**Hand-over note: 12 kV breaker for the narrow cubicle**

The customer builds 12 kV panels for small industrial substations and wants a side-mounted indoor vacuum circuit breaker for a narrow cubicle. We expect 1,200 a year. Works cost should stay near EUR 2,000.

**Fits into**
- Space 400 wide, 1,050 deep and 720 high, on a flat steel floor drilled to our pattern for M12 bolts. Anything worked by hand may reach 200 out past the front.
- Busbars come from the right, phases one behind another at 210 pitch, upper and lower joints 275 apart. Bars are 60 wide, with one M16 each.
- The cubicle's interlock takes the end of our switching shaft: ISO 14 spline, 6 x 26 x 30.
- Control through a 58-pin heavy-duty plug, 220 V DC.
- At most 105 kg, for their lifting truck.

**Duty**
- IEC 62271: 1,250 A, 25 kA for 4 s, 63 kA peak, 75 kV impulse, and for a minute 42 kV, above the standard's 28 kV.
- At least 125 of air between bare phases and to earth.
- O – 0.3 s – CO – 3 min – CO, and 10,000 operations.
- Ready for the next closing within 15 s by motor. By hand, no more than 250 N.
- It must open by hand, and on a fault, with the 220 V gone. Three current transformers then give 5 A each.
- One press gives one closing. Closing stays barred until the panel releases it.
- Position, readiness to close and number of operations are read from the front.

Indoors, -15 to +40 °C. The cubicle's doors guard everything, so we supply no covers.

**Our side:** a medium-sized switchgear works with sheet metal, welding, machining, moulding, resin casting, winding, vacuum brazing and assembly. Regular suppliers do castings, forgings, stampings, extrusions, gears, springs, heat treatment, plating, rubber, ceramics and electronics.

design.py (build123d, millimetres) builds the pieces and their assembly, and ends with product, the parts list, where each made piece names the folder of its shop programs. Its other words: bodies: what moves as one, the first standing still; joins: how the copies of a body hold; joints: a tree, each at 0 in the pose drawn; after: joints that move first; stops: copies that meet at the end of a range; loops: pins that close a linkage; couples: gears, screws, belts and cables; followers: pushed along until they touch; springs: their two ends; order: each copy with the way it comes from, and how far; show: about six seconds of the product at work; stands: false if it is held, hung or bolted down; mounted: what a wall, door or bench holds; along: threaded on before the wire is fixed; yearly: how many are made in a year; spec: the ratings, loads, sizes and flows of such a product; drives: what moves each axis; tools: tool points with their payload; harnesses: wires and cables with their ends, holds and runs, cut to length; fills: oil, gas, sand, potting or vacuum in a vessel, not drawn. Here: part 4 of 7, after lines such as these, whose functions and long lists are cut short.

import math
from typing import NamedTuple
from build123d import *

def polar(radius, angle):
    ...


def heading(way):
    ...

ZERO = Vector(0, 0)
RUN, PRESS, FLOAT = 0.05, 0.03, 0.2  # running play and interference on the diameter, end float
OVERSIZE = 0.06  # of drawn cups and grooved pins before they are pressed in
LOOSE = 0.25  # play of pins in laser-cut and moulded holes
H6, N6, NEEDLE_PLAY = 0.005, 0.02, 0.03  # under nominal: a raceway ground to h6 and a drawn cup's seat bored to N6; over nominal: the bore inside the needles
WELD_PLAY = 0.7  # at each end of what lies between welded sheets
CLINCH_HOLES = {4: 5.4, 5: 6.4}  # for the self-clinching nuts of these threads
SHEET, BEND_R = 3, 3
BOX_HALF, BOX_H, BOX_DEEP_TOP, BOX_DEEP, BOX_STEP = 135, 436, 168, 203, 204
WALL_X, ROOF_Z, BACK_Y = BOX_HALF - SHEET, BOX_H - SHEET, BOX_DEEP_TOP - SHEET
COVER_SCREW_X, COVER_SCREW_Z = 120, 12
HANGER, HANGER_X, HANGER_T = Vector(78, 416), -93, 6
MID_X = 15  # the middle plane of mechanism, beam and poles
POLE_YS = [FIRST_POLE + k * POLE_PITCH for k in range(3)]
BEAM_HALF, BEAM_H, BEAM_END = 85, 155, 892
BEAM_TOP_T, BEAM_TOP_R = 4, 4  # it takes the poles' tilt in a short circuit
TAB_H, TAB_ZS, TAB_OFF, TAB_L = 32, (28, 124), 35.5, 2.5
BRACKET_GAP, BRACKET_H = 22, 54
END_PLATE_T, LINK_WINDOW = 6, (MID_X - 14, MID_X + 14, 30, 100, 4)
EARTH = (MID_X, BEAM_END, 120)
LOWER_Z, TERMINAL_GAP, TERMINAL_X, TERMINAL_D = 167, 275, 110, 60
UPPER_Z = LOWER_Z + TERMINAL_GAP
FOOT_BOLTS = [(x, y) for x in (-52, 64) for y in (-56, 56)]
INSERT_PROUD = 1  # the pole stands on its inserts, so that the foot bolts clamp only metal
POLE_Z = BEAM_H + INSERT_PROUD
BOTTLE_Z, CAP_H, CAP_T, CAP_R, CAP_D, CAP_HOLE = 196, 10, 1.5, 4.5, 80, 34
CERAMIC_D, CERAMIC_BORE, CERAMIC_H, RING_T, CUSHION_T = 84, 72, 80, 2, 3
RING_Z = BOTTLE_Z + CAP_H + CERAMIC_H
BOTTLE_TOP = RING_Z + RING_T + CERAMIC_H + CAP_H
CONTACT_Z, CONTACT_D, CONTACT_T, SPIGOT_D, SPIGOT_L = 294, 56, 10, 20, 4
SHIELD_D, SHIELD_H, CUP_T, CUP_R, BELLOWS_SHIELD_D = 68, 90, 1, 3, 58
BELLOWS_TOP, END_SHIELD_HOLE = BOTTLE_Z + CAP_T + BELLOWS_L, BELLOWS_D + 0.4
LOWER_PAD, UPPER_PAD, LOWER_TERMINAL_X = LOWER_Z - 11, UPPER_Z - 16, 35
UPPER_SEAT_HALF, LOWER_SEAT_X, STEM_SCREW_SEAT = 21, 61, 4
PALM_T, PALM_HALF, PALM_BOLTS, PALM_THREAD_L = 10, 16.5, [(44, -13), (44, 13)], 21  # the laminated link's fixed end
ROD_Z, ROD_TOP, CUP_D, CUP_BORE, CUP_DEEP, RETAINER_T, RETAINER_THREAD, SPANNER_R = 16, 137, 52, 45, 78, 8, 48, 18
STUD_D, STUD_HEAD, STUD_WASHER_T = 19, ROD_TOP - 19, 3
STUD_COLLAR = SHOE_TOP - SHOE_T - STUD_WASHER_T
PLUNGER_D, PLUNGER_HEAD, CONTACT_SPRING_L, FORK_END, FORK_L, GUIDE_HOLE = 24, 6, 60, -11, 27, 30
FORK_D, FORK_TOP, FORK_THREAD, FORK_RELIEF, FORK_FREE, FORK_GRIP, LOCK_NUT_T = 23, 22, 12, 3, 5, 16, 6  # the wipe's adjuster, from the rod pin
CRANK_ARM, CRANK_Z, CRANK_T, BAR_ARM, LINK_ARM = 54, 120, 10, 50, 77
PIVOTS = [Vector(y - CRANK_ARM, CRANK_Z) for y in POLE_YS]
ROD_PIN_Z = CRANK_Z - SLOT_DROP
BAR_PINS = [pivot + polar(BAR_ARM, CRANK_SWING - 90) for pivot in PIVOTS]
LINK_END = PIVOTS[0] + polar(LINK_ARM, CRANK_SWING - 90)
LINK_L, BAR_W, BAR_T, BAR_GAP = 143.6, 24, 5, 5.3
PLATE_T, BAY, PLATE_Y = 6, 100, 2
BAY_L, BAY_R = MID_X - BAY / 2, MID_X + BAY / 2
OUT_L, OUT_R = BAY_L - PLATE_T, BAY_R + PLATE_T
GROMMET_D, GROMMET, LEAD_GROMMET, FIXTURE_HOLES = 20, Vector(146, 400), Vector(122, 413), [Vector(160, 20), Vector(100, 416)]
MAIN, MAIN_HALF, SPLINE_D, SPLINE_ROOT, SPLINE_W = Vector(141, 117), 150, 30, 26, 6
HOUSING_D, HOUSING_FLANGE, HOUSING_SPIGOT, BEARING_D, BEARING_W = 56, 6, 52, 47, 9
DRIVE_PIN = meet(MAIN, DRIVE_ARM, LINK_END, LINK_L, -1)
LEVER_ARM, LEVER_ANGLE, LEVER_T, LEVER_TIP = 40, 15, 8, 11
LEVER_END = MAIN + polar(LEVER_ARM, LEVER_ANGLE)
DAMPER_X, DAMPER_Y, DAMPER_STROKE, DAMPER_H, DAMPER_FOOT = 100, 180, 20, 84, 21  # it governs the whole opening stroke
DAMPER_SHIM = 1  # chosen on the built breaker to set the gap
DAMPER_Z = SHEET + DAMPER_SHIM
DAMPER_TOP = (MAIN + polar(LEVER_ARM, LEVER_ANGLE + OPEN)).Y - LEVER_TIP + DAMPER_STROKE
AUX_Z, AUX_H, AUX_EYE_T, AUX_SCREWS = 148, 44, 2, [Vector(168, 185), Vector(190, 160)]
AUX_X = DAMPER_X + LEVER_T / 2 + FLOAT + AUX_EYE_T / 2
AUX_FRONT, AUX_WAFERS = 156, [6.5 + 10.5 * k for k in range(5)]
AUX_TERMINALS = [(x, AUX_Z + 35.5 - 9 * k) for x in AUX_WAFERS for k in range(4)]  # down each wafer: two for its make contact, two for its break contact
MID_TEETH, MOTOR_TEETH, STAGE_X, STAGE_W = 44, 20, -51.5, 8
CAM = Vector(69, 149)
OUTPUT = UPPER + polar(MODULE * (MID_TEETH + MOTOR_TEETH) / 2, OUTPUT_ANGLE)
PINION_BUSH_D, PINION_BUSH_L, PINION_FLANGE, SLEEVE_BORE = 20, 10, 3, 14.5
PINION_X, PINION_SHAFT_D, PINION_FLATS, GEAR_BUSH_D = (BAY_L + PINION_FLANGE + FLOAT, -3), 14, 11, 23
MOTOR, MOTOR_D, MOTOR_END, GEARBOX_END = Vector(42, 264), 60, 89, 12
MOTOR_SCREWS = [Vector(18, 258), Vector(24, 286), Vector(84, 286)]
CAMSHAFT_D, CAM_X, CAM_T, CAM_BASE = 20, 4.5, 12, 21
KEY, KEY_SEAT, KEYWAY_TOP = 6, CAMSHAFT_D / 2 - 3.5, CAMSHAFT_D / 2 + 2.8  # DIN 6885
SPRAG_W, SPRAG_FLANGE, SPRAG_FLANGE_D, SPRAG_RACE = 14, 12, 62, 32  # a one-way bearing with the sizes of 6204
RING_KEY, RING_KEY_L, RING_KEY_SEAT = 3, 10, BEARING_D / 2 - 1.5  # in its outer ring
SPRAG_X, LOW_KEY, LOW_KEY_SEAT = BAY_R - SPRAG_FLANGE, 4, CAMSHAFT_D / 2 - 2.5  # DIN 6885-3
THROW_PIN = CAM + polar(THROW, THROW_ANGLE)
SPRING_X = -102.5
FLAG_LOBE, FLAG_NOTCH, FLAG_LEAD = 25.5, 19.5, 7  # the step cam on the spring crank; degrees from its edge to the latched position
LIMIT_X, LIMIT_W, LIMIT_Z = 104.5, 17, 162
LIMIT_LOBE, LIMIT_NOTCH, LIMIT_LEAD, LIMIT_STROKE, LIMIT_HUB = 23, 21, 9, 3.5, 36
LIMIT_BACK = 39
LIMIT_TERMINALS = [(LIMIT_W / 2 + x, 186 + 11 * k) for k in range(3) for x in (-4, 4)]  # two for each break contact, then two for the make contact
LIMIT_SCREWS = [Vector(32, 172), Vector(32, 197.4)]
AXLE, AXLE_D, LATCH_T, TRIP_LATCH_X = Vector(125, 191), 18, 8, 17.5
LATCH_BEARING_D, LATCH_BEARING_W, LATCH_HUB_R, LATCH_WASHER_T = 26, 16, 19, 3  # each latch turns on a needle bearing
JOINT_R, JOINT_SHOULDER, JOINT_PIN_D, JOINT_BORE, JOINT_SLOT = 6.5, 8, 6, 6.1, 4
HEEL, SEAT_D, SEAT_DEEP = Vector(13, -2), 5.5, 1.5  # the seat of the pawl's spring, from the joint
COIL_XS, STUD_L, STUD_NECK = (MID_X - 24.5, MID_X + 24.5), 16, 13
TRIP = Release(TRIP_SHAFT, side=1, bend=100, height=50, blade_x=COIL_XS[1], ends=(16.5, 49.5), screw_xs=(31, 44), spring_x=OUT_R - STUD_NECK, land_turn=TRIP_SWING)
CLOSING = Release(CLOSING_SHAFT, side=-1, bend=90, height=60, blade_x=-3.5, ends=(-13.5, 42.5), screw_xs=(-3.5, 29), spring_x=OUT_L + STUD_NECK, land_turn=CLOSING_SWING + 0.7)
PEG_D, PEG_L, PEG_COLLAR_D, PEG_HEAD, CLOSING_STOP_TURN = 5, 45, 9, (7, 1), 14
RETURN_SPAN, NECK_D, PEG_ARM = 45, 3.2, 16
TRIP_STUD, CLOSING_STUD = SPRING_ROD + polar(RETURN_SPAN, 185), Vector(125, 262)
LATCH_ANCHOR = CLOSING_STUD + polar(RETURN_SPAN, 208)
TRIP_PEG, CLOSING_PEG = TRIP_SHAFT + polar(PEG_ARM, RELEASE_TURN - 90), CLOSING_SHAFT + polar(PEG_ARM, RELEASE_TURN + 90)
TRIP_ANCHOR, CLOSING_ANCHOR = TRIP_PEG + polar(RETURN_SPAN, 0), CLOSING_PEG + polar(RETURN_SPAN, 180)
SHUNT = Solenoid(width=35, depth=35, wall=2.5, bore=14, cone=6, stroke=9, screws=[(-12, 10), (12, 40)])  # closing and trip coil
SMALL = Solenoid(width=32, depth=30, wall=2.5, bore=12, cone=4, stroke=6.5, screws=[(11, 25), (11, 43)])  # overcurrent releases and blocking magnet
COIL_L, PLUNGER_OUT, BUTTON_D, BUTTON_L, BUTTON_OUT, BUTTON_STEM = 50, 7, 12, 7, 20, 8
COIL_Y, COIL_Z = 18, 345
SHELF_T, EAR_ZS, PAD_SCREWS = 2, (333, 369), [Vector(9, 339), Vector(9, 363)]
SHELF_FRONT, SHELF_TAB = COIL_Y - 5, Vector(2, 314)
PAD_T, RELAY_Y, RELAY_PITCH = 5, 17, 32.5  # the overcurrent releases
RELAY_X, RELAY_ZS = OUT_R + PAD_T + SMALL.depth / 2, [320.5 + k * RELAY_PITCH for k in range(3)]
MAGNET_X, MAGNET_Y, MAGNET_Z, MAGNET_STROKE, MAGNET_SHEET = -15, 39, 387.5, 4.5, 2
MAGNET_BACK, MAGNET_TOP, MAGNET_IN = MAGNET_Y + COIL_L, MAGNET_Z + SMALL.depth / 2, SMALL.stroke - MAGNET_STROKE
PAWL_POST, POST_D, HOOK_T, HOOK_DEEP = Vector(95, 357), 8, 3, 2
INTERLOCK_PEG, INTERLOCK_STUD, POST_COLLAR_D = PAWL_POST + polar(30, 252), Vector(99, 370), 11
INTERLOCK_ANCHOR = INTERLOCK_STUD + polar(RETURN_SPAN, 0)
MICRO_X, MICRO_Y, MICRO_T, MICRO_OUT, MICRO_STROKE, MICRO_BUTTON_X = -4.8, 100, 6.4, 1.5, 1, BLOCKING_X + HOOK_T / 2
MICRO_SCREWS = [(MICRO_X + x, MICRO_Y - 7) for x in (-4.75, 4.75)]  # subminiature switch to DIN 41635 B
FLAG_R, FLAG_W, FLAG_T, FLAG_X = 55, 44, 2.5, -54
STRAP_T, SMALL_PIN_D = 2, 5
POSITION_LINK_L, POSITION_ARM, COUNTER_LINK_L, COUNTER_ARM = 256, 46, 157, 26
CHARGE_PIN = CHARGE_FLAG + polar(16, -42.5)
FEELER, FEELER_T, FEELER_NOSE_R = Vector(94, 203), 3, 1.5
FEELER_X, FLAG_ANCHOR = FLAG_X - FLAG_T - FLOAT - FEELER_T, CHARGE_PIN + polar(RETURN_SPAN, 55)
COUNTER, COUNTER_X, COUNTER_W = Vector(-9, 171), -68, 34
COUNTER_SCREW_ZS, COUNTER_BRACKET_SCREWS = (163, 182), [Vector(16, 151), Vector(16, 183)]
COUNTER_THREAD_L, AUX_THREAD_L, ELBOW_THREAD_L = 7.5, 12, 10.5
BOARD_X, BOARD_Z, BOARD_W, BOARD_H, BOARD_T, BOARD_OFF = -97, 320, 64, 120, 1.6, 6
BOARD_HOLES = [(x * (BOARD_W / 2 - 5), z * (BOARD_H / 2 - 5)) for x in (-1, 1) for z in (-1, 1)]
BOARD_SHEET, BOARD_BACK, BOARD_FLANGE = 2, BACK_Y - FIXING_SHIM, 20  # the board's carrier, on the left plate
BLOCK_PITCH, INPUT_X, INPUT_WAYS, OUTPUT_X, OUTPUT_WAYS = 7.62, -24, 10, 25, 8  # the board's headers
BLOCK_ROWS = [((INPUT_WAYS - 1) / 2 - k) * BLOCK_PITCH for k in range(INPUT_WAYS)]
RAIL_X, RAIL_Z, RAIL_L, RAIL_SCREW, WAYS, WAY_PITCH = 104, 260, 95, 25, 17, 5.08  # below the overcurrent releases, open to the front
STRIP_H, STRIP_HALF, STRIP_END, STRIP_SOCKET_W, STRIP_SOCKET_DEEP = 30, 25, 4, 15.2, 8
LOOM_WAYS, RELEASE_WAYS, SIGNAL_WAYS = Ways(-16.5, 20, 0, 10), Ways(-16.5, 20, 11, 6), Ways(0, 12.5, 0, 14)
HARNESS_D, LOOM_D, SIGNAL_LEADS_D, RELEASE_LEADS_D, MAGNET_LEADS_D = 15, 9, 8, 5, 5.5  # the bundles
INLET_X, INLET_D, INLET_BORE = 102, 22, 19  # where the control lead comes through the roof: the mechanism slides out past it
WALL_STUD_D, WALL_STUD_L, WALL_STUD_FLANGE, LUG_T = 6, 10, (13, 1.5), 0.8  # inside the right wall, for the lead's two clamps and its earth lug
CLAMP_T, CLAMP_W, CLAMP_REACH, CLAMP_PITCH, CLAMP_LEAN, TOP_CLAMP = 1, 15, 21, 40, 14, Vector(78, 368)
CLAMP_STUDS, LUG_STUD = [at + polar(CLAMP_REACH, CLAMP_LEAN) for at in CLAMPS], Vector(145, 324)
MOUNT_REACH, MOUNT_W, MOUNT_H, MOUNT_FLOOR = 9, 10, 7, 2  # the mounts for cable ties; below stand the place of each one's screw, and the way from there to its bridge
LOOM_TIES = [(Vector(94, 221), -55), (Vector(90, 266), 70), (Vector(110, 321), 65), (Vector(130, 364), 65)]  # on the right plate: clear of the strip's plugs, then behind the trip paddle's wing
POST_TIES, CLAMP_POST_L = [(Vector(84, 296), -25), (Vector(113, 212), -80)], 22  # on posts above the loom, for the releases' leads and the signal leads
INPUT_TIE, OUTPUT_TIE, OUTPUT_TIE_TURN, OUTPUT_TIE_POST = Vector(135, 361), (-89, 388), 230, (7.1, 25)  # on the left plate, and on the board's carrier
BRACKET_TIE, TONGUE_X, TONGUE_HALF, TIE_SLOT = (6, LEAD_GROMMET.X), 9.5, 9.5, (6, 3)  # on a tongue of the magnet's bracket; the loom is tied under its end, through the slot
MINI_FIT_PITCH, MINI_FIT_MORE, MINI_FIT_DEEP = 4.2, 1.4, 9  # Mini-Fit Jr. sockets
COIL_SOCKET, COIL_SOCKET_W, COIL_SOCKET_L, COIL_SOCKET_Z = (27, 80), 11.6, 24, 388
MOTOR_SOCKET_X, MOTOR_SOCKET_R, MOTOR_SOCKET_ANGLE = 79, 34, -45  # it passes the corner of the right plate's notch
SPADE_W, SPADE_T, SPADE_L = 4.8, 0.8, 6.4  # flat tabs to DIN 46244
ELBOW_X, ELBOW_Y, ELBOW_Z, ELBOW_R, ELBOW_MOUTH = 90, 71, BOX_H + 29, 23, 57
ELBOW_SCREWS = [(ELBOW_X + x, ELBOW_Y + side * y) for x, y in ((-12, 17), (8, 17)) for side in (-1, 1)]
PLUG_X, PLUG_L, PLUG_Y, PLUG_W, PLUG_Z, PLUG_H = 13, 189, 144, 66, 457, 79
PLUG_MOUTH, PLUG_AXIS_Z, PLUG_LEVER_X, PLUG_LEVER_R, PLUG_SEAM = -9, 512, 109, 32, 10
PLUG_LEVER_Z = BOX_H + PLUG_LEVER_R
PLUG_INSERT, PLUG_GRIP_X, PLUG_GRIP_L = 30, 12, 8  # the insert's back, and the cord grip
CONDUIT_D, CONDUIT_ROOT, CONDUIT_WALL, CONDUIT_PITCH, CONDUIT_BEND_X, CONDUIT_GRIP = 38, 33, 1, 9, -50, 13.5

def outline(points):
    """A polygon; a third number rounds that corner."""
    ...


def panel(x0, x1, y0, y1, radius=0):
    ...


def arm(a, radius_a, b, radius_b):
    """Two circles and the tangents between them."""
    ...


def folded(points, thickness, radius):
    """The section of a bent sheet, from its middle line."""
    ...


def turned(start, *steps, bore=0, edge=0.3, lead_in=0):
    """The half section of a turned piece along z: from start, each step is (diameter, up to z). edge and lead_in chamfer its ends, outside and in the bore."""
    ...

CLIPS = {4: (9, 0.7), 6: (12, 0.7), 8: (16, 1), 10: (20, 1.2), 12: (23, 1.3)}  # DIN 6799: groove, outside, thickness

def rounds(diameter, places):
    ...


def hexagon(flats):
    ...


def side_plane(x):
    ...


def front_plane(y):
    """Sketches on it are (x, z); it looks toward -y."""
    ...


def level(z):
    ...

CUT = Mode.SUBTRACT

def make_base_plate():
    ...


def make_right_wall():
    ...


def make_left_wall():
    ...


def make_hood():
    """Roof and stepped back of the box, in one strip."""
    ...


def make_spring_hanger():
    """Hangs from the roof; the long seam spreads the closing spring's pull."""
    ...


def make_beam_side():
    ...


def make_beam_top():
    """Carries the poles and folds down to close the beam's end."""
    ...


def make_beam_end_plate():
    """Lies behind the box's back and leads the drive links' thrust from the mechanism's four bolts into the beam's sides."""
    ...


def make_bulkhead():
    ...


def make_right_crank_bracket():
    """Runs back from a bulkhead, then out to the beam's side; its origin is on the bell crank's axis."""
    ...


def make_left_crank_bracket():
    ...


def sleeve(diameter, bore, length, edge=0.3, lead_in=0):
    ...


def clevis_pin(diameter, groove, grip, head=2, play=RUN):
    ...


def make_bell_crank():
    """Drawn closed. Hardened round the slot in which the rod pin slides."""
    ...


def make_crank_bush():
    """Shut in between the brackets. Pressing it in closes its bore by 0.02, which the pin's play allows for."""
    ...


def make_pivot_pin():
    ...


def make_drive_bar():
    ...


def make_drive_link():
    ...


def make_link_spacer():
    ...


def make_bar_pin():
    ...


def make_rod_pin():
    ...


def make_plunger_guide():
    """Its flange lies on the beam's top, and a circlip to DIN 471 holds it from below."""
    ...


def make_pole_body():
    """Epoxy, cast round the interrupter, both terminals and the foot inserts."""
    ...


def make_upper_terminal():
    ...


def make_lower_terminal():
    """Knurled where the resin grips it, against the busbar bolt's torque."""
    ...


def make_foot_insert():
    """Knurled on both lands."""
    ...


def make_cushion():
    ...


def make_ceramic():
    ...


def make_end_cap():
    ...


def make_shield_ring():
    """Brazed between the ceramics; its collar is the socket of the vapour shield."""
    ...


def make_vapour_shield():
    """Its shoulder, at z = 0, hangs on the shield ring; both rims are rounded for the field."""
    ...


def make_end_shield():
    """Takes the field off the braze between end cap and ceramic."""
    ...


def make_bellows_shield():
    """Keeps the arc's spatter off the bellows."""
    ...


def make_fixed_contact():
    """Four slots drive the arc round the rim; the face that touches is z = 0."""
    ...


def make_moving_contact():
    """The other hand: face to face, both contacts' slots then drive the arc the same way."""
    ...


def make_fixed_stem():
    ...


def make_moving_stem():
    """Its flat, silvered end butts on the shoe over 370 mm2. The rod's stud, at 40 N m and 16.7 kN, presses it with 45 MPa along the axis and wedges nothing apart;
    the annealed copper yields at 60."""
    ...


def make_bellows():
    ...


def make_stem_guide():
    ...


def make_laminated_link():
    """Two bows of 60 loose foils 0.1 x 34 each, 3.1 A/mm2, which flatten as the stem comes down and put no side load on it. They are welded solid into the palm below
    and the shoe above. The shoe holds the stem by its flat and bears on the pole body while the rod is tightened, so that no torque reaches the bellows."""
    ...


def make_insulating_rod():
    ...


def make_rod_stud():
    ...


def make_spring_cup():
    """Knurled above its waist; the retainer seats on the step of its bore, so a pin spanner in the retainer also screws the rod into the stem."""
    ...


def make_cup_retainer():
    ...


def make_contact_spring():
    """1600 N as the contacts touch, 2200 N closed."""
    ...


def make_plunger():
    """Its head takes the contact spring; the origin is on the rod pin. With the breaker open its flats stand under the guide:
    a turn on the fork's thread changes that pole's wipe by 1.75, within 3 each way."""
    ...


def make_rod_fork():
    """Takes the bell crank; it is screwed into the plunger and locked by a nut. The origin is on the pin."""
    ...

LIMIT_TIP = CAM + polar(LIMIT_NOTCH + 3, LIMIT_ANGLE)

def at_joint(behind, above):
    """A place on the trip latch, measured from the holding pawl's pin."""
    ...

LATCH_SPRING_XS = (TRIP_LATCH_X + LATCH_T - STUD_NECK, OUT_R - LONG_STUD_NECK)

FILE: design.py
def make_feeler():
    """The charge flag's spring keeps its nose on the crank's step cam, so that the flag shows charged only once the closing spring is past dead centre."""
    nose, stud, half = CAM + polar(FLAG_NOTCH + FEELER_NOSE_R + RUN, 0) - FEELER, CHARGE_PIN - FEELER, 5
    heel, aside = nose + Vector(8, 3.5), math.degrees(math.asin((half + SMALL_PIN_D / 2 + RUN) / stud.length))
    with BuildPart() as feeler:
        with BuildSketch():
            Circle(8)
            add(arm(ZERO, half, polar(stud.length + 2, heading(stud) - aside), half))
            add(arm(ZERO, 6, heel, half))
            add(arm(heel, 4.5, nose, FEELER_NOSE_R))
            Circle(POST_D / 2, mode=CUT)
        extrude(amount=FEELER_T)
    return feeler.part


FLAG_GRIP, SIDE_GRIP = FLAG_T + STRAP_T + 2 * FLOAT, LEVER_T + STRAP_T + 2 * FLOAT


def make_flag_pin():
    return clevis_pin(SMALL_PIN_D, 4, FLAG_GRIP, head=1.2, play=LOOSE)


def make_side_lever_pin():
    return clevis_pin(SMALL_PIN_D, 4, SIDE_GRIP, head=1.2, play=LOOSE)


def damper_foot():
    return panel(-DAMPER_FOOT - 6, DAMPER_FOOT + 6, -14, 14, 5)

def make_damper_shim():
    with BuildPart() as shim:
        extrude(damper_foot(), DAMPER_SHIM)
        with PolarLocations(DAMPER_FOOT, 2):
            Hole(2.25)
    return shim.part


# Bought units

def mini_fit(columns, wall=0):
    """The mouth of a Mini-Fit Jr. socket with two rows, or its outside."""
    with BuildSketch() as sketch:
        Rectangle(*[count * MINI_FIT_PITCH + MINI_FIT_MORE + 2 * wall for count in (2, columns)])
    return sketch.sketch


def spades(places):
    """The sections of a switch's tabs; a place is across the box and up."""
    with BuildSketch() as sketch:
        with Locations(*[(z, x) for x, z in places]):
            Rectangle(SPADE_W, SPADE_T)
    return sketch.sketch


def make_gearmotor():
    """Drawn in the side view; z = 0 is the face that lies on the left plate."""
    with BuildPart() as motor:
        extrude(outline([(6.5, 239, 3), (93, 239, 3), (93, 296, 3), (8, 296, 3), (8, 257), (6.5, 255)]), GEARBOX_END - BAY_L)
        revolve(Pos(MOTOR) * (Plane.XZ * outline([(0, 1), (MOTOR_D / 2, GEARBOX_END - BAY_L), (MOTOR_D / 2, MOTOR_END - BAY_L, 3), (0, MOTOR_END - BAY_L)])), Axis(MOTOR, (0, 0, 1)))
        extrude(rounds(10, [OUTPUT]), 20, mode=CUT)
        extrude(rounds(5, MOTOR_SCREWS), 12, mode=CUT)
        mouth = Plane(MOTOR + polar(MOTOR_SOCKET_R, MOTOR_SOCKET_ANGLE) + Vector(0, 0, MOTOR_SOCKET_X - BAY_L), x_dir=(0, 0, 1), z_dir=polar(1, MOTOR_SOCKET_ANGLE))
        extrude(mouth * mini_fit(1, wall=1.5), -MINI_FIT_DEEP)  # the socket in its brush cap
        extrude(mouth * mini_fit(1), -MINI_FIT_DEEP, mode=CUT)
    return motor.part


def make_gearmotor_shaft():
    with BuildPart() as shaft:
        revolve(turned(STAGE_X - 2.5, (9.96, STAGE_X - 1.05), (8, STAGE_X), (9.96, BAY_L + 19.9)), Axis.Z)
        extrude(level(STAGE_X + STAGE_W) * panel(3.98, 6, -5, 5), -2 * STAGE_W, mode=CUT)
    return shaft.part


def make_microswitch():
    """Its origin is on the face that the button stands out of."""
    with BuildPart() as switch:
        extrude(panel(-10, 10, -10, 0, 1), MICRO_T / 2, both=True)
        extrude(rounds(2.35, [(x - MICRO_X, y - MICRO_Y) for x, y in MICRO_SCREWS]), MICRO_T, both=True, mode=CUT)
        extrude(Plane.XZ * rounds(2.5, [(MICRO_BUTTON_X - MICRO_X, 0)]), 4 + MICRO_STROKE, mode=CUT)
    return switch.part


def make_microswitch_button():
    with BuildPart() as button:
        revolve(turned(-4, (2.5 - RUN, MICRO_OUT)), Axis.Z)
    return button.part


def make_counter():
    """Its origin is on the lever's shaft, in the middle of the case."""
    half, back = COUNTER_W / 2, -COUNTER.X
    with BuildPart() as counter:
        extrude(front_plane(back) * outline([(-half, -15, 2), (half, -15, 2), (half, 9, 3), (half - 8, 16, 3), (8 - half, 16, 3), (-half, 9, 3)]), 20)
        extrude(front_plane(back) * outline([(-half, 0), (half, 0), (half, 13), (0, 24, 4), (-half, 13)]), 3)
        extrude(front_plane(back - 19) * panel(-12, 9, -1, 6, 1), 1, mode=CUT)
        extrude(side_plane(half) * rounds(4, [ZERO]), -12, mode=CUT)
        extrude(front_plane(back) * rounds(3, [(0, z - COUNTER.Y) for z in COUNTER_SCREW_ZS]), COUNTER_THREAD_L, mode=CUT)
    return counter.part


def make_counter_lever():
    side, link = COUNTER_X + COUNTER_W / 2, FLAG_X + FLOAT
    with BuildPart() as lever:
        extrude(level(side + 0.5) * arm(ZERO, 4.5, Vector(COUNTER_ARM, 0), 4), 1.5)
        revolve(turned(side - 11.9, (4 - RUN, side + 4)), Axis.Z)
        pin = turned(link - 2.4, (SMALL_PIN_D - LOOSE, link - FLOAT - 0.75), (4, link - FLOAT), (SMALL_PIN_D - LOOSE, link + STRAP_T + FLOAT), (7, side + 1))
        revolve(Pos(COUNTER_ARM, 0) * pin, Axis((COUNTER_ARM, 0, 0), (0, 0, 1)))
    return lever.part


def make_limit_switch():
    """Drawn in the side view."""
    with BuildPart() as switch:
        extrude(panel(20, LIMIT_BACK, 156, 214, 3), LIMIT_W)
        extrude(rounds(4.3, LIMIT_SCREWS), LIMIT_W, mode=CUT)
        extrude(side_plane(LIMIT_BACK) * spades(LIMIT_TERMINALS), SPADE_L)  # above the cam
        extrude(side_plane(LIMIT_BACK) * rounds(6, [(LIMIT_Z, LIMIT_W / 2)]), -16, mode=CUT)
    return switch.part


def make_limit_plunger():
    with BuildPart() as plunger:
        revolve(turned(23 + LIMIT_STROKE - LIMIT_TIP.X, (6 - RUN, 3 - RUN), edge=0), Axis.Z)
        fillet(plunger.edges().sort_by(Axis.Z)[-1], 2.9)
    return plunger.part


def make_auxiliary_switch():
    """Five wafers with a make and a break contact each; z = 0 lies on the right plate. The make contacts part when the main contacts are 5 apart,
    and the break contacts close only in the last 3 of the slide's stroke, when they are 8 apart."""
    with BuildPart() as switch:
        extrude(panel(162, 196, AUX_Z, AUX_Z + AUX_H, 2), 55)
        for wafer in AUX_WAFERS:
            extrude(level(wafer) * panel(AUX_FRONT, 163, AUX_Z + 4, AUX_Z + 40), 4.5, both=True)
        extrude(side_plane(AUX_FRONT) * spades(AUX_TERMINALS), -SPADE_L)
        extrude(front_plane(AUX_Z) * rounds(8, [(DAMPER_Y, AUX_X - OUT_R)]), 2 - AUX_H, mode=CUT)
        extrude(rounds(4, AUX_SCREWS), AUX_THREAD_L, mode=CUT)
    return switch.part


def make_auxiliary_plunger():
    """The side lever's pin, at z = 0, drives it both ways through the whole stroke."""
    neck = LEVER_TIP + 5
    with BuildPart() as plunger:
        revolve(turned(neck, (8 - RUN, AUX_Z + AUX_H - 3 - LEVER_END.Y)), Axis.Z)
        with BuildSketch(Plane.YZ):
            SlotCenterToCenter(3, 11)
            add(panel(-3.5, 3.5, 0, neck + 1))
            SlotCenterToCenter(3, SMALL_PIN_D, mode=CUT)
        extrude(amount=AUX_EYE_T / 2, both=True)
    return plunger.part


def make_damper():
    """Set to 250 N at 1 m/s, rising with the square of the speed to 2.6 kN. With 15% of friction the plungers then pick up the contacts at 2.1 m/s, and these part
    at 1.05 m/s over the first 6 (0.95 to 1.15 between 30% and none; the interrupter asks 0.9 to 1.3). It takes 20 J on the way, and its end cushion the last 7."""
    with BuildPart() as damper:
        extrude(damper_foot(), 7)
        revolve(turned(0, (27, DAMPER_H), edge=1), Axis.Z)
        extrude(level(DAMPER_H) * rounds(8, [ZERO]), -DAMPER_STROKE - 28, mode=CUT)
        with PolarLocations(DAMPER_FOOT, 2):
            Hole(2)
    return damper.part


def make_damper_rod():
    """Its cap lands on the body and sets the open gap."""
    with BuildPart() as rod:
        revolve(turned(DAMPER_H - 25, (8 - RUN, DAMPER_H + DAMPER_STROKE), (14, DAMPER_TOP - DAMPER_Z), edge=0.8), Axis.Z)
    return rod.part


def make_control_board():
    """Carries a blocking diode and a varistor for each coil, and the anti-pumping relay."""
    with BuildPart() as board:
        extrude(panel(-BOARD_W / 2, BOARD_W / 2, -BOARD_H / 2, BOARD_H / 2, 2), BOARD_T)
        extrude(rounds(3.2, BOARD_HOLES), BOARD_T, mode=CUT)
        extrude(rounds(1.4, [(x, y) for x, ways in ((INPUT_X, INPUT_WAYS), (OUTPUT_X, OUTPUT_WAYS)) for y in BLOCK_ROWS[:ways]]), BOARD_T, mode=CUT)
    return board.part


def make_rail():
    """Top-hat rail to EN 60715, 35 x 7.5."""
    with BuildPart() as rail:
        extrude(Plane.XZ * folded([(-17.5, 7), (-13, 7), (-13, 0.5), (13, 0.5), (13, 7), (17.5, 7)], 1, 0.5), RAIL_L / 2, both=True)
        with BuildSketch():
            with GridLocations(0, RAIL_SCREW, 1, 3):
                SlotOverall(15, 5.3, rotation=90)
        extrude(amount=1, mode=CUT)
    return rail.part


def make_terminal_strip():
    """Each level of a way joins a push-in terminal on the right, for the control lead, to a pin on the left. The mechanism's three plugs go in from the front."""
    right = [(17.6, 7.5), (17.6, 6.4), (16.5, 6.4), (17.6, 4), (21, 4), (STRIP_HALF, 10), (STRIP_HALF, STRIP_H)]
    with BuildPart() as strip:
        extrude(Plane.XZ * outline(right + [(-x, z) for x, z in right[::-1]]), WAYS * WAY_PITCH / 2 + STRIP_END, both=True)
        with BuildSketch(level(STRIP_H)):
            for ways in (LOOM_WAYS, RELEASE_WAYS, SIGNAL_WAYS):
                with Locations((ways.socket_x, ways.z)):
                    Rectangle(STRIP_SOCKET_W, ways.count * WAY_PITCH + FLOAT)
                with Locations((ways.terminal_x, ways.z)), GridLocations(0, WAY_PITCH, 1, ways.count):
                    Circle(2)
        extrude(amount=-STRIP_SOCKET_DEEP, mode=CUT)
    return strip.part


def make_coil_socket():
    """Its origin is in its mouth. It goes up through the magnet's bracket as far as its collar, and two barbs catch above."""
    half, seat = COIL_SOCKET_W / 2, MAGNET_TOP - COIL_SOCKET_Z
    catch = seat + MAGNET_SHEET
    with BuildPart() as socket:
        extrude(panel(-half, half, -half, half), COIL_SOCKET_L)
        extrude(level(seat) * panel(-half - 2, half + 2, -half, half), -1.5)
        extrude(Plane.XZ * outline([(-half - 0.5, catch), (half + 0.5, catch), (half, catch + 3), (-half, catch + 3)]), 2, both=True)
        extrude(mini_fit(2), MINI_FIT_DEEP, mode=CUT)
        with BuildSketch(level(COIL_SOCKET_L)), GridLocations(MINI_FIT_PITCH, MINI_FIT_PITCH, 2, 2):
            Rectangle(3.6, 3.6)
        extrude(amount=MINI_FIT_DEEP + 1 - COIL_SOCKET_L, mode=CUT)
    return socket.part


def make_grommet():
    with BuildPart() as grommet:
        revolve(turned(-2, (24, 0), (GROMMET_D, PLATE_T), (24, PLATE_T + 2), bore=16), Axis.Z)
    return grommet.part


def make_roof_grommet():
    """Snaps into the roof from below."""
    with BuildPart() as grommet:
        revolve(turned(-1.5, (INLET_D + 3, 0), (INLET_D, SHEET), (INLET_D + 0.8, SHEET + 1.5), bore=INLET_BORE, edge=0.6, lead_in=0.8), Axis.Z)
    return grommet.part


def make_tie_mount():
    """Its origin is under the screw hole. The bundle runs along x, and the tie goes round it and the bridge."""
    half = MOUNT_W / 2
    with BuildPart() as mount:
        extrude(outline([(-half, -half, 4), (MOUNT_REACH, -half), (MOUNT_REACH, half), (-half, half, 4)]), MOUNT_FLOOR)
        with BuildSketch(Plane.XZ):
            add(outline([(MOUNT_REACH - 4, 0), (MOUNT_REACH + 4, 0), (MOUNT_REACH + 4, MOUNT_H, 1.5), (MOUNT_REACH - 4, MOUNT_H, 1.5)]))
            add(panel(MOUNT_REACH - 2.5, MOUNT_REACH + 2.5, MOUNT_FLOOR, MOUNT_H - 2), mode=CUT)
        extrude(amount=half, both=True)
        Hole(2.15)
    return mount.part


def make_wall_stud():
    flange_d, flange_t = WALL_STUD_FLANGE
    with BuildPart() as stud:
        revolve(turned(0, (flange_d, flange_t), (WALL_STUD_D, flange_t + WALL_STUD_L)), Axis.Z)
    return stud.part


def make_harness_clamp():
    """Its origin is under the stud's hole, and the harness runs along x."""
    eye = (CLAMP_REACH, HARNESS_D / 2 + CLAMP_T)
    with BuildPart() as clamp:
        with BuildSketch(Plane.YZ):
            add(panel(-CLAMP_W / 2, CLAMP_REACH, 0, CLAMP_T))
            add(rounds(HARNESS_D + 3 * CLAMP_T, [eye]))
            add(rounds(HARNESS_D, [eye]), mode=CUT)
        extrude(amount=CLAMP_W / 2, both=True)
        Hole(WALL_STUD_D / 2 + 0.15)
    return clamp.part


def conduit_socket():
    """Along z from the mouth; a bead catches in the conduit's last groove."""
    bead = CONDUIT_GRIP - CONDUIT_PITCH
    return turned(0, (CONDUIT_D + 0.2, bead - 1.8), (CONDUIT_D - 1.2, bead + 1.8), (CONDUIT_D + 0.2, CONDUIT_GRIP), (28, 33), edge=0)


def make_elbow():
    """Its origin is on the roof."""
    height, mouth, inlet = ELBOW_Z - BOX_H, ELBOW_MOUTH - ELBOW_X, INLET_X - ELBOW_X
    with BuildPart() as elbow:
        extrude(outline([(mouth, -ELBOW_R), (ELBOW_R + 1, -ELBOW_R, ELBOW_R - 1), (ELBOW_R + 1, ELBOW_R, ELBOW_R - 1), (mouth, ELBOW_R)]), height + ELBOW_R)
        fillet([edge for edge in elbow.edges().group_by(Axis.Z)[-1] if edge.center().X > mouth + 1], 17)
        with BuildSketch():
            add(panel(mouth, 26, -27, 27, 3))
            add(panel(ELBOW_R + 1.5, 26, -2, 2), mode=CUT)  # notch in the flange
        extrude(amount=5)
        extrude(rounds(30, [ZERO]), height + 8, mode=CUT)
        revolve(Pos(inlet, 0) * turned(0, (INLET_D + 1.5, 2.5), (INLET_BORE, 16), edge=0), Axis((inlet, 0, 0), (0, 0, 1)), mode=CUT)  # over the grommet
        extrude(Plane.XZ * outline([(mouth + 13, height - 15), (-12, 3), (-12, height)]), 8, both=True, mode=CUT)  # eases the harness's bend
        revolve(Plane((mouth, 0, height), x_dir=(0, 1, 0), z_dir=(1, 0, 0)) * conduit_socket(), Axis((0, 0, height), (1, 0, 0)), mode=CUT)
        with Locations(*[(mouth + x, side * ELBOW_R, 20) for x in (7, 22) for side in (-1, 1)]):  # release slots
            Box(3, 4, 18, mode=CUT)
        extrude(rounds(4, [(x - ELBOW_X, y - ELBOW_Y) for x, y in ELBOW_SCREWS]), ELBOW_THREAD_L, mode=CUT)
    return elbow.part


def make_conduit():
    """Corrugated; it leaves the elbow to the left and turns back into the plug."""
    start, end = Vector(ELBOW_MOUTH + CONDUIT_GRIP, ELBOW_Y, ELBOW_Z), Vector(PLUG_MOUTH + CONDUIT_GRIP, PLUG_Y, PLUG_AXIS_Z)
    low, high = Vector(CONDUIT_BEND_X, start.Y, start.Z), Vector(CONDUIT_BEND_X, end.Y, end.Z)
    with BuildLine() as way:
        Line(start, low)
        ThreePointArc(low, (low + high) / 2 - Vector((high - low).length / 2, 0, 0), high)
        Line(high, end)
    path = way.wire()
    ribs = round(path.length / CONDUIT_PITCH)
    rows = [(0, CONDUIT_ROOT), *[((k + part) / ribs, d) for k in range(ribs) for part, d in ((0.14, CONDUIT_ROOT), (0.26, CONDUIT_D), (0.74, CONDUIT_D), (0.86, CONDUIT_ROOT))], (1, CONDUIT_ROOT)]
    planes = [Plane(path @ place, x_dir=(high - low).cross(Vector(1, 0, 0)), z_dir=path % place) for place, _ in rows]
    with BuildPart() as conduit:
        for less, mode in ((0, Mode.ADD), (2 * CONDUIT_WALL, CUT)):
            loft([plane * rounds(d - less, [ZERO]) for plane, (_, d) in zip(planes, rows)], ruled=True, clean=False, mode=mode)
    return conduit.part


def make_plug():
    """Hood with its 58-pin insert, open downward; the origin is on the lever's pivot."""
    x0, z0, half, axis = PLUG_X - PLUG_LEVER_X, PLUG_Z - PLUG_LEVER_Z, PLUG_W / 2, PLUG_AXIS_Z - PLUG_LEVER_Z
    mouth = PLUG_MOUTH - PLUG_LEVER_X
    with BuildPart() as plug:
        extrude(level(z0) * panel(x0, x0 + PLUG_L, -half, half, 3), PLUG_H)
        fillet(plug.edges().group_by(Axis.Z)[-1], 2)
        with BuildSketch(level(z0 + PLUG_SEAM)):  # seam between hood and rim
            add(panel(x0 - 1, x0 + PLUG_L + 1, -half - 1, half + 1))
            add(panel(x0 + 0.5, x0 + PLUG_L - 0.5, 0.5 - half, half - 0.5, 2.5), mode=CUT)
        extrude(amount=1, mode=CUT)
        extrude(side_plane(mouth) * outline([(-23, axis - 23, 18), (23, axis - 23, 18), (23, z0 + PLUG_H - 2.5, 2), (-23, z0 + PLUG_H - 2.5, 2)]), x0 - mouth + 1)
        for low, high in ((0, 18), (PLUG_INSERT, PLUG_H - 3)):
            extrude(level(z0 + low) * panel(x0 + 3, x0 + PLUG_L - 3, 3 - half, half - 3, 2), high - low, mode=CUT)
        revolve(Plane((mouth, 0, axis), x_dir=(0, 1, 0), z_dir=(1, 0, 0)) * conduit_socket(), Axis((0, 0, axis), (1, 0, 0)), mode=CUT)
        with BuildSketch(side_plane(PLUG_GRIP_X - PLUG_LEVER_X)), Locations((0, axis)):  # the cord grip
            Circle(CONDUIT_ROOT / 2)
            Circle(HARNESS_D / 2, mode=CUT)
        extrude(amount=PLUG_GRIP_L / 2, both=True)
        pins = [(x0 + PLUG_L / 2 + 11 * (k - (count - 1) / 2), y) for y, count in ((-18, 15), (-6, 14), (6, 14), (18, 15)) for k in range(count)]
        extrude(level(z0 + 18) * rounds(2.5, pins), -13)
        extrude(Plane.XZ * rounds(4, [ZERO]), half, both=True, mode=CUT)
    return plug.part


def make_plug_rivet():
    half = PLUG_W / 2
    with BuildPart() as rivet:
        revolve(turned(half - 4, (6, half - 3), (4, half), (6 - 0.1, half + 3.7), (9, half + 5.5), (7, half + 10), edge=0.8), Axis.Z)
    return rivet.part


def make_plug_lever():
    """A stirrup; the curved slots in its cheeks draw the plug onto the socket's pins."""
    inner, top = PLUG_W / 2 + 0.5, PLUG_Z + PLUG_H - PLUG_LEVER_Z
    with BuildPart() as lever:
        with BuildSketch(Plane.XZ):
            Circle(PLUG_LEVER_R)
            add(outline([(24, 12), (91, 55, 4), (94, 66, 4), (88, top + 8, 2), (52, top + 2.5), (-14, 26)]))
            with BuildLine(mode=Mode.PRIVATE) as track:
                ThreePointArc(polar(33, 160), polar(24, 185), polar(19, 225))
            SlotArc(track.wire(), 6, mode=CUT)
        extrude(amount=inner + 3, both=True)
        extrude(Plane.XZ * outline([(-40, -40), (100, -40), (100, top + 7), (54, top), (-40, top)]), inner, both=True, mode=CUT)
        extrude(Plane.XZ * rounds(6, [ZERO]), PLUG_W, both=True, mode=CUT)
    return lever.part


# Standard parts

HEXAGONS = {6: (10, 4, 5.2), 8: (13, 5.3, 6.8), 10: (16, 6.4, 8.4), 12: (18, 7.5, 10.8)}  # across flats, bolt's head, nut
CAP_HEADS = {2: (3.8, 1.5), 4: (7, 3), 5: (8.5, 4), 12: (18, 10)}  # diameter, key
ROUND_HEADS = {3: (5.7, 1.65, 2), 4: (7.6, 2.2, 2.5), 5: (9.5, 2.75, 3), 6: (10.5, 3.3, 4), 8: (14, 4.4, 5)}  # diameter, height, key
WASHERS = {5: (10, 5.3, 1), 8: (16, 8.4, 1.6), 12: (24, 13, 2.5), 14: (28, 15, 2.5), 18: (34, 19, LATCH_WASHER_T), 20: (37, 21, 3)}
CONICAL_WASHERS = {6: (14, 6.4, 1.5), 8: (18, 8.4, 2), 10: (23, 10.5, 2.5), 12: (29, 13, STUD_WASHER_T)}
CLINCH_BODIES = {4: 7.9, 5: 8.7}


def shank(d, length):
    return Plane.XZ * outline([(0, -length), (0.4 * d, -length), (d / 2, 0.1 * d - length), (d / 2, 0), (0, 0)])


def hexagon_bolt(d, length):
    flats, head, _ = HEXAGONS[d]
    with BuildPart() as bolt:
        extrude(hexagon(flats), head)
        revolve(turned(0, (1.16 * flats, head), edge=0.08 * flats), Axis.Z, mode=Mode.INTERSECT)
        revolve(shank(d, length), Axis.Z)
    return bolt.part


def nut(d, dome=0, height=0):
    flats, height = HEXAGONS[d][0], height or HEXAGONS[d][2]
    with BuildPart() as part:
        extrude(hexagon(flats), height)
        revolve(turned(0, (1.16 * flats, height), edge=0.08 * flats), Axis.Z, mode=Mode.INTERSECT)
        if dome:
            revolve(Plane.XZ * outline([(0, height), (0.47 * flats, height), (0.47 * flats, dome, 0.45 * flats), (0, dome)]), Axis.Z)
        extrude(rounds(d, [ZERO]), 0.7 * dome or height, mode=CUT)
    return part.part


def clinch_nut(d):
    with BuildPart() as part:
        revolve(turned(-0.9, (CLINCH_HOLES[d], 0), (CLINCH_BODIES[d], 2), bore=d, edge=0), Axis.Z)
    return part.part


def cap_screw(d, length):
    head, key = CAP_HEADS[d]
    with BuildPart() as screw:
        revolve(Plane.XZ * outline([(0, 0), (head / 2, 0), (head / 2, d, 0.1 * d), (0, d)]), Axis.Z)
        revolve(shank(d, length), Axis.Z)
        extrude(level(d) * hexagon(key), -0.55 * d, mode=CUT)
    return screw.part


def button_screw(d, length):
    head, height, key = ROUND_HEADS[d]
    with BuildPart() as screw:
        revolve(Plane.XZ * outline([(0, 0), (head / 2, 0), (head / 2, height, 0.85 * height), (0, height)]), Axis.Z)
        revolve(shank(d, length), Axis.Z)
        extrude(level(height) * hexagon(key), -0.6 * height, mode=CUT)
    return screw.part


def countersunk_screw(d, length):
    with BuildPart() as screw:
        revolve(Plane.XZ * outline([(0, -1.12 * d), (1.12 * d, 0), (0, 0)]), Axis.Z)
        revolve(shank(d, length), Axis.Z)
        extrude(hexagon(d - 2), -0.44 * d, mode=CUT)
    return screw.part


def set_screw(d, length):
    with BuildPart() as screw:
        revolve(shank(d, length), Axis.Z)
        extrude(hexagon(d / 2), -d / 2, mode=CUT)
    return screw.part


def washer(d):
    return sleeve(*WASHERS[d], edge=0)


def conical_washer(d):
    """DIN 6796; its screw presses it half flat."""
    return sleeve(*CONICAL_WASHERS[d], edge=0)


def e_clip(groove):
    outer, thickness = CLIPS[groove]
    with BuildPart() as clip:
        with BuildSketch():
            Circle(outer / 2)
            Circle(groove / 2, mode=CUT)
            add(panel(0, outer, -0.42 * groove, 0.42 * groove), mode=CUT)
        extrude(amount=thickness)
    return clip.part


def make_circlip():
    with BuildPart() as clip:
        with BuildSketch():
            with Locations((-1, 0)):
                Circle(17)
            add(rounds(6.5, [(16.5, -4.5), (16.5, 4.5)]))
            add(rounds(2, [(17, -4.5), (17, 4.5)]), mode=CUT)
            Circle(14.3, mode=CUT)
            add(panel(0, 25, -1.5, 1.5), mode=CUT)
        extrude(amount=1.5)
    return clip.part


def spring_stud(length):
    """Grooved pin with a neck for a spring's hook, DIN 1469."""
    neck = length - STUD_L + STUD_NECK
    with BuildPart() as stud:
        revolve(turned(0, (5 + OVERSIZE, length / 2), (5, neck - 0.8), (NECK_D, neck + 0.8), (5, length)), Axis.Z)
    return stud.part


def make_peg():
    """Grooved over half its length, ISO 8745."""
    with BuildPart() as peg:
        revolve(turned(0, (PEG_D + OVERSIZE, PEG_L / 2), (PEG_D, PEG_L), edge=0.5), Axis.Z)
    return peg.part


def drawn_cup(diameter, bore, length):
    """A needle bearing, roller clutch or wrapped bush."""
    return sleeve(diameter + OVERSIZE, bore + NEEDLE_PLAY, length)


def make_pinion_bush():
    """z = 0 is the flange's seat."""
    with BuildPart() as bush:
        revolve(turned(-PINION_FLANGE, (26, 0), (PINION_BUSH_D + OVERSIZE, PINION_BUSH_L - PINION_FLANGE), bore=PINION_SHAFT_D + NEEDLE_PLAY), Axis.Z)
    return bush.part


def parallel_key(height, length, width=KEY):
    with BuildPart() as key:
        extrude(panel(0, height, -width / 2, width / 2), length)
    return key.part


def ball_race(more=0.0):
    """The inner ring of the main shaft's ball bearing, with the ring of balls."""
    return turned(0, (42.4 + more, 3 - more), (44 + more, BEARING_W - 3 + more), (42.4 + more, BEARING_W), bore=SPLINE_D, edge=0)


def make_ball_bearing_outer():
    with BuildPart() as ring:
        add(sleeve(BEARING_D, SPLINE_D, BEARING_W))
        revolve(ball_race(RUN), Axis.Z, mode=CUT)
    return ring.part


def make_ball_bearing_inner():
    with BuildPart() as ring:
        revolve(ball_race(), Axis.Z)
    return ring.part


def make_sprag_outer():
    with BuildPart() as ring:
        add(sleeve(BEARING_D, SPRAG_RACE + RUN, SPRAG_W))
        extrude(panel(RING_KEY_SEAT - 0.1, BEARING_D, -RING_KEY / 2, RING_KEY / 2), SPRAG_W, mode=CUT)
    return ring.part


def make_sprag_inner():
    with BuildPart() as ring:
        add(sleeve(SPRAG_RACE, CAMSHAFT_D, SPRAG_W))
        extrude(panel(0, LOW_KEY_SEAT + LOW_KEY + 0.1, -KEY / 2, KEY / 2), SPRAG_W, mode=CUT)
    return ring.part


# Placing

def across(x, at=ZERO, turn=0, way=1):
    """Stands a piece that is drawn in the side view at x; its z points across the box, to the right or (way -1) the left."""
    along = polar(1, turn)
    return Location(Plane((x, at.X, at.Y), x_dir=(0, along.X, along.Y), z_dir=(way, 0, 0)))


def spanning(x, a, b, behind=0.0):
    """Lays a piece's z along the line from a to b of the side view, starting so far behind a."""
    way = (b - a).normalized()
    start = a - way * behind
    return Location(Plane((x, start.X, start.Y), x_dir=(0, way.Y, -way.X), z_dir=(0, way.X, way.Y)))


def on_release(release):
    return across(0, release.at, release.turn)


def rearward(x, y, z):
    return Location((x, y, z), (-90, 0, 0))


def forward(x, y, z):
    return Location((x, y, z), (90, 0, 0))


def downward(x, y, z):
    return Location((x, y, z), (180, 0, 0))


def in_poles(piece, *places):
    """A copy at each place in each pole; a place is a height, or a Location from the pole's foot."""
    return [Location((MID_X, y, POLE_Z)) * (place if isinstance(place, Location) else Location((0, 0, place))) * piece for y in POLE_YS for place in places or [0]]


def each(piece, places, along=0):
    return [place * Pos(0, 0, along) * piece for place in places]


def spot(x, at):
    return [x, at.X, at.Y]


SIDES = (-1, 1)
BAR_XS = (MID_X - BAR_GAP - BAR_T, MID_X + BAR_GAP)
ROD_PINS = [Vector(y, ROD_PIN_Z) for y in POLE_YS]
NEEDLE_SEATS, WALL_SEATS = [(BAY_L, 1), (BAY_R, -1)], [(-BOX_HALF, -1), (BOX_HALF, 1)]  # the face under each housing's flange, and the way it looks
PLATE_FACES = [(OUT_L, -1), (OUT_R, 1)]
LEVER_XS = (FLAG_X - FLAG_T, DAMPER_X - LEVER_T / 2)
COUNTER_LINK_X = FLAG_X + FLOAT
RETURNS = [("closing latch", LATCH_SPRING_XS[1], LATCH_ANCHOR, CLOSING_STUD),
           ("interlock pawl", OUT_L + STUD_NECK, INTERLOCK_ANCHOR, INTERLOCK_STUD), ("charge flag", BAY_L - STUD_NECK, FLAG_ANCHOR, CHARGE_PIN)]
SHAFT_RETURNS = [("trip shaft", TRIP.spring_x, TRIP_ANCHOR, TRIP_PEG), ("closing shaft", CLOSING.spring_x, CLOSING_ANCHOR, CLOSING_PEG)]
SHUNTS = [rearward(x, COIL_Y, COIL_Z) for x in COIL_XS]
RELAYS = [rearward(RELAY_X, RELAY_Y, z) * Rot(0, 0, 90) for z in RELAY_ZS]
MAGNET = forward(MAGNET_X, MAGNET_BACK, MAGNET_Z)
SMALLS = [*RELAYS, MAGNET]
OUTLETS = [*[place * Pos(size.outlet.X, size.outlet.Y, COIL_L) for size, places in ((SHUNT, SHUNTS), (SMALL, RELAYS)) for place in places], MAGNET * Pos(SMALL.outlet) * Rot(180, 0, 0)]
HOLD_X, HOLD_SEATS = TRIP_LATCH_X + LATCH_T / 2, [AXLE + at_joint(HEEL.X, above) for above in (JOINT_SHOULDER + SEAT_DEEP, HEEL.Y - SEAT_DEEP)]
HANDLE_SPRING_X = BAY_R + 40 - STUD_L + STUD_NECK
SPRING_ENDS = [across(SPRING_X, THROW_PIN), across(SPRING_X, HANGER, 0, -1)]
WALL_STUDS = [*[(at, CLAMP_T) for at in CLAMP_STUDS], (LUG_STUD, LUG_T)]  # and what each one's nut clamps
TIE_MOUNTS = [*[across(OUT_R, at, turn) for at, turn in LOOM_TIES], across(OUT_L, INPUT_TIE, heading(GROMMET - INPUT_TIE), -1), Location((*BRACKET_TIE, MAGNET_TOP + MAGNET_SHEET)),
              forward(OUTPUT_TIE[0], BOARD_BACK - OUTPUT_TIE_POST[1], OUTPUT_TIE[1]) * Rot(0, 0, OUTPUT_TIE_TURN)]
POST_MOUNTS = [across(OUT_R + CLAMP_POST_L, at, turn) for at, turn in POST_TIES]

if __name__ == "__main__":
    assembly = Compound(children=[
        Location() * make_base_plate(),  # Base plate-1
        across(-BOX_HALF) * make_left_wall(),  # Left wall-1
        across(WALL_X) * make_right_wall(),  # Right wall-1
        Location() * make_hood(),  # Hood-1
        across(HANGER_X, HANGER) * make_spring_hanger(),  # Spring hanger-1

        *each(make_beam_side(), [across(MID_X - BEAM_HALF), across(MID_X + BEAM_HALF - SHEET)]),  # Beam side
        Location((MID_X, 0, 0)) * make_beam_top(),  # Beam top-1
        forward(0, BOX_DEEP + END_PLATE_T, 0) * make_beam_end_plate(),  # Beam end plate-1
        *each(make_bulkhead(), [forward(MID_X, pivot.X - TAB_OFF + SHEET / 2, 0) for pivot in PIVOTS]),  # Bulkhead
        *each(make_left_crank_bracket(), [Location(tuple(spot(MID_X, pivot))) for pivot in PIVOTS]),  # Left crank bracket
        *each(make_right_crank_bracket(), [Location(tuple(spot(MID_X, pivot))) for pivot in PIVOTS]),  # Right crank bracket
        *each(clinch_nut(5), [*[rearward(side * COVER_SCREW_X, SHEET, COVER_SCREW_Z) for side in SIDES], rearward(MID_X + SHELF_TAB.X, SHELF_FRONT + SHELF_T, SHELF_TAB.Y)]),  # Cover nut
        *each(washer(5), [forward(side * COVER_SCREW_X, 0, COVER_SCREW_Z) for side in SIDES]),  # Cover washer
        *each(cap_screw(5, 8), [forward(side * COVER_SCREW_X, -1, COVER_SCREW_Z) for side in SIDES]),  # Cover screw
        forward(EARTH[0], BEAM_END - BEAM_TOP_T, EARTH[2]) * hexagon_bolt(12, 35),  # Earth bolt-1
        rearward(*EARTH) * washer(12),  # Earth washer-1
        rearward(EARTH[0], BEAM_END + 2.5, EARTH[2]) * nut(12),  # Earth nut-1

        *each(make_bell_crank(), [across(MID_X - CRANK_T / 2, pivot) for pivot in PIVOTS]),  # Bell crank
        *each(make_crank_bush(), [across(MID_X, pivot) for pivot in PIVOTS]),  # Crank bush
        *each(make_pivot_pin(), [across(MID_X, pivot) for pivot in PIVOTS]),  # Pivot pin
        *each(e_clip(10), [across(MID_X + side * (BRACKET_GAP + SHEET + WELD_PLAY), pivot, 90, side) for pivot in PIVOTS for side in SIDES]),  # Pivot clip
        *each(make_drive_bar(), [across(x, BAR_PINS[0]) for x in BAR_XS]),  # Drive bar
        *each(make_drive_link(), [across(x, DRIVE_PIN, heading(LINK_END - DRIVE_PIN)) for x in BAR_XS]),  # Drive link
        across(MID_X - CRANK_T / 2, DRIVE_PIN) * make_link_spacer(),  # Link spacer-1
        *each(make_bar_pin(), [across(BAR_XS[1] + BAR_T, at, 0, -1) for at in (*BAR_PINS, LINK_END)]),  # Bar pin
        *each(e_clip(8), [across(BAR_XS[0] - FLOAT, at, 45, -1) for at in (*BAR_PINS, LINK_END)]),  # Bar clip
        *each(make_rod_pin(), [across(MID_X + FORK_D / 2, at, 0, -1) for at in ROD_PINS]),  # Rod pin
        *each(e_clip(8), [across(MID_X - FORK_D / 2 - FLOAT, at, 90, -1) for at in ROD_PINS]),  # Rod clip
        *in_poles(make_plunger_guide(), -INSERT_PROUD),  # Plunger guide
        *in_poles(make_circlip(), Location((0, 0, -INSERT_PROUD - BEAM_TOP_T - 1.6), (0, 0, 90))),  # Guide circlip

        *in_poles(make_pole_body()),  # Pole body
        *in_poles(make_upper_terminal(), UPPER_Z),  # Upper terminal
        *in_poles(make_lower_terminal(), LOWER_Z),  # Lower terminal
        *in_poles(conical_washer(12), UPPER_Z + STEM_SCREW_SEAT),  # Stem washer
        *in_poles(cap_screw(12, 60), UPPER_Z + STEM_SCREW_SEAT + 3),  # Stem screw
        *in_poles(make_foot_insert(), *[Location((x, y, 0)) for x, y in FOOT_BOLTS]),  # Foot insert
        *in_poles(conical_washer(10), *[downward(x, y, -INSERT_PROUD - BEAM_TOP_T) for x, y in FOOT_BOLTS]),  # Foot washer
        *in_poles(hexagon_bolt(10, 25), *[downward(x, y, -INSERT_PROUD - BEAM_TOP_T - CONICAL_WASHERS[10][2]) for x, y in FOOT_BOLTS]),  # Foot bolt
        *in_poles(make_cushion(), BOTTLE_Z + CAP_H),  # Cushion
        *in_poles(make_ceramic(), BOTTLE_Z + CAP_H, RING_Z + RING_T),  # Ceramic
        *in_poles(make_end_cap(), BOTTLE_Z, downward(0, 0, BOTTLE_TOP)),  # End cap
        *in_poles(make_shield_ring(), RING_Z),  # Shield ring
        *in_poles(make_vapour_shield(), RING_Z + RING_T),  # Vapour shield
        *in_poles(make_end_shield(), BOTTLE_Z + CAP_T, downward(0, 0, BOTTLE_TOP - CAP_T)),  # End shield
        *in_poles(sleeve(44, 36, 0.8, edge=0), downward(0, 0, BOTTLE_TOP - CAP_T)),  # Getter
        *in_poles(make_fixed_contact(), CONTACT_Z),  # Fixed contact
        *in_poles(make_moving_contact(), downward(0, 0, CONTACT_Z)),  # Moving contact
        *in_poles(make_fixed_stem()),  # Fixed stem
        *in_poles(make_moving_stem()),  # Moving stem
        *in_poles(make_bellows(), BOTTLE_Z + CAP_T),  # Bellows
        *in_poles(make_bellows_shield(), downward(0, 0, BELLOWS_TOP + CUP_T)),  # Bellows shield
        *in_poles(make_stem_guide(), BOTTLE_Z),  # Stem guide
        *in_poles(make_laminated_link()),  # Laminated link
        *in_poles(conical_washer(8), *[downward(x, y, LOWER_PAD - PALM_T) for x, y in PALM_BOLTS]),  # Palm washer
        *in_poles(button_screw(8, 30), *[downward(x, y, LOWER_PAD - PALM_T - 2) for x, y in PALM_BOLTS]),  # Palm screw
        *in_poles(conical_washer(12), STUD_COLLAR),  # Stud washer
        *in_poles(make_insulating_rod()),  # Insulating rod
        *in_poles(make_rod_stud()),  # Rod stud
        *in_poles(make_spring_cup()),  # Spring cup
        *in_poles(make_cup_retainer(), ROD_Z),  # Cup retainer
        *in_poles(make_contact_spring(), ROD_Z + CUP_DEEP - CONTACT_SPRING_L),  # Contact spring
        *in_poles(make_plunger(), ROD_PIN_Z - POLE_Z),  # Plunger
        *in_poles(make_rod_fork(), ROD_PIN_Z - POLE_Z),  # Rod fork
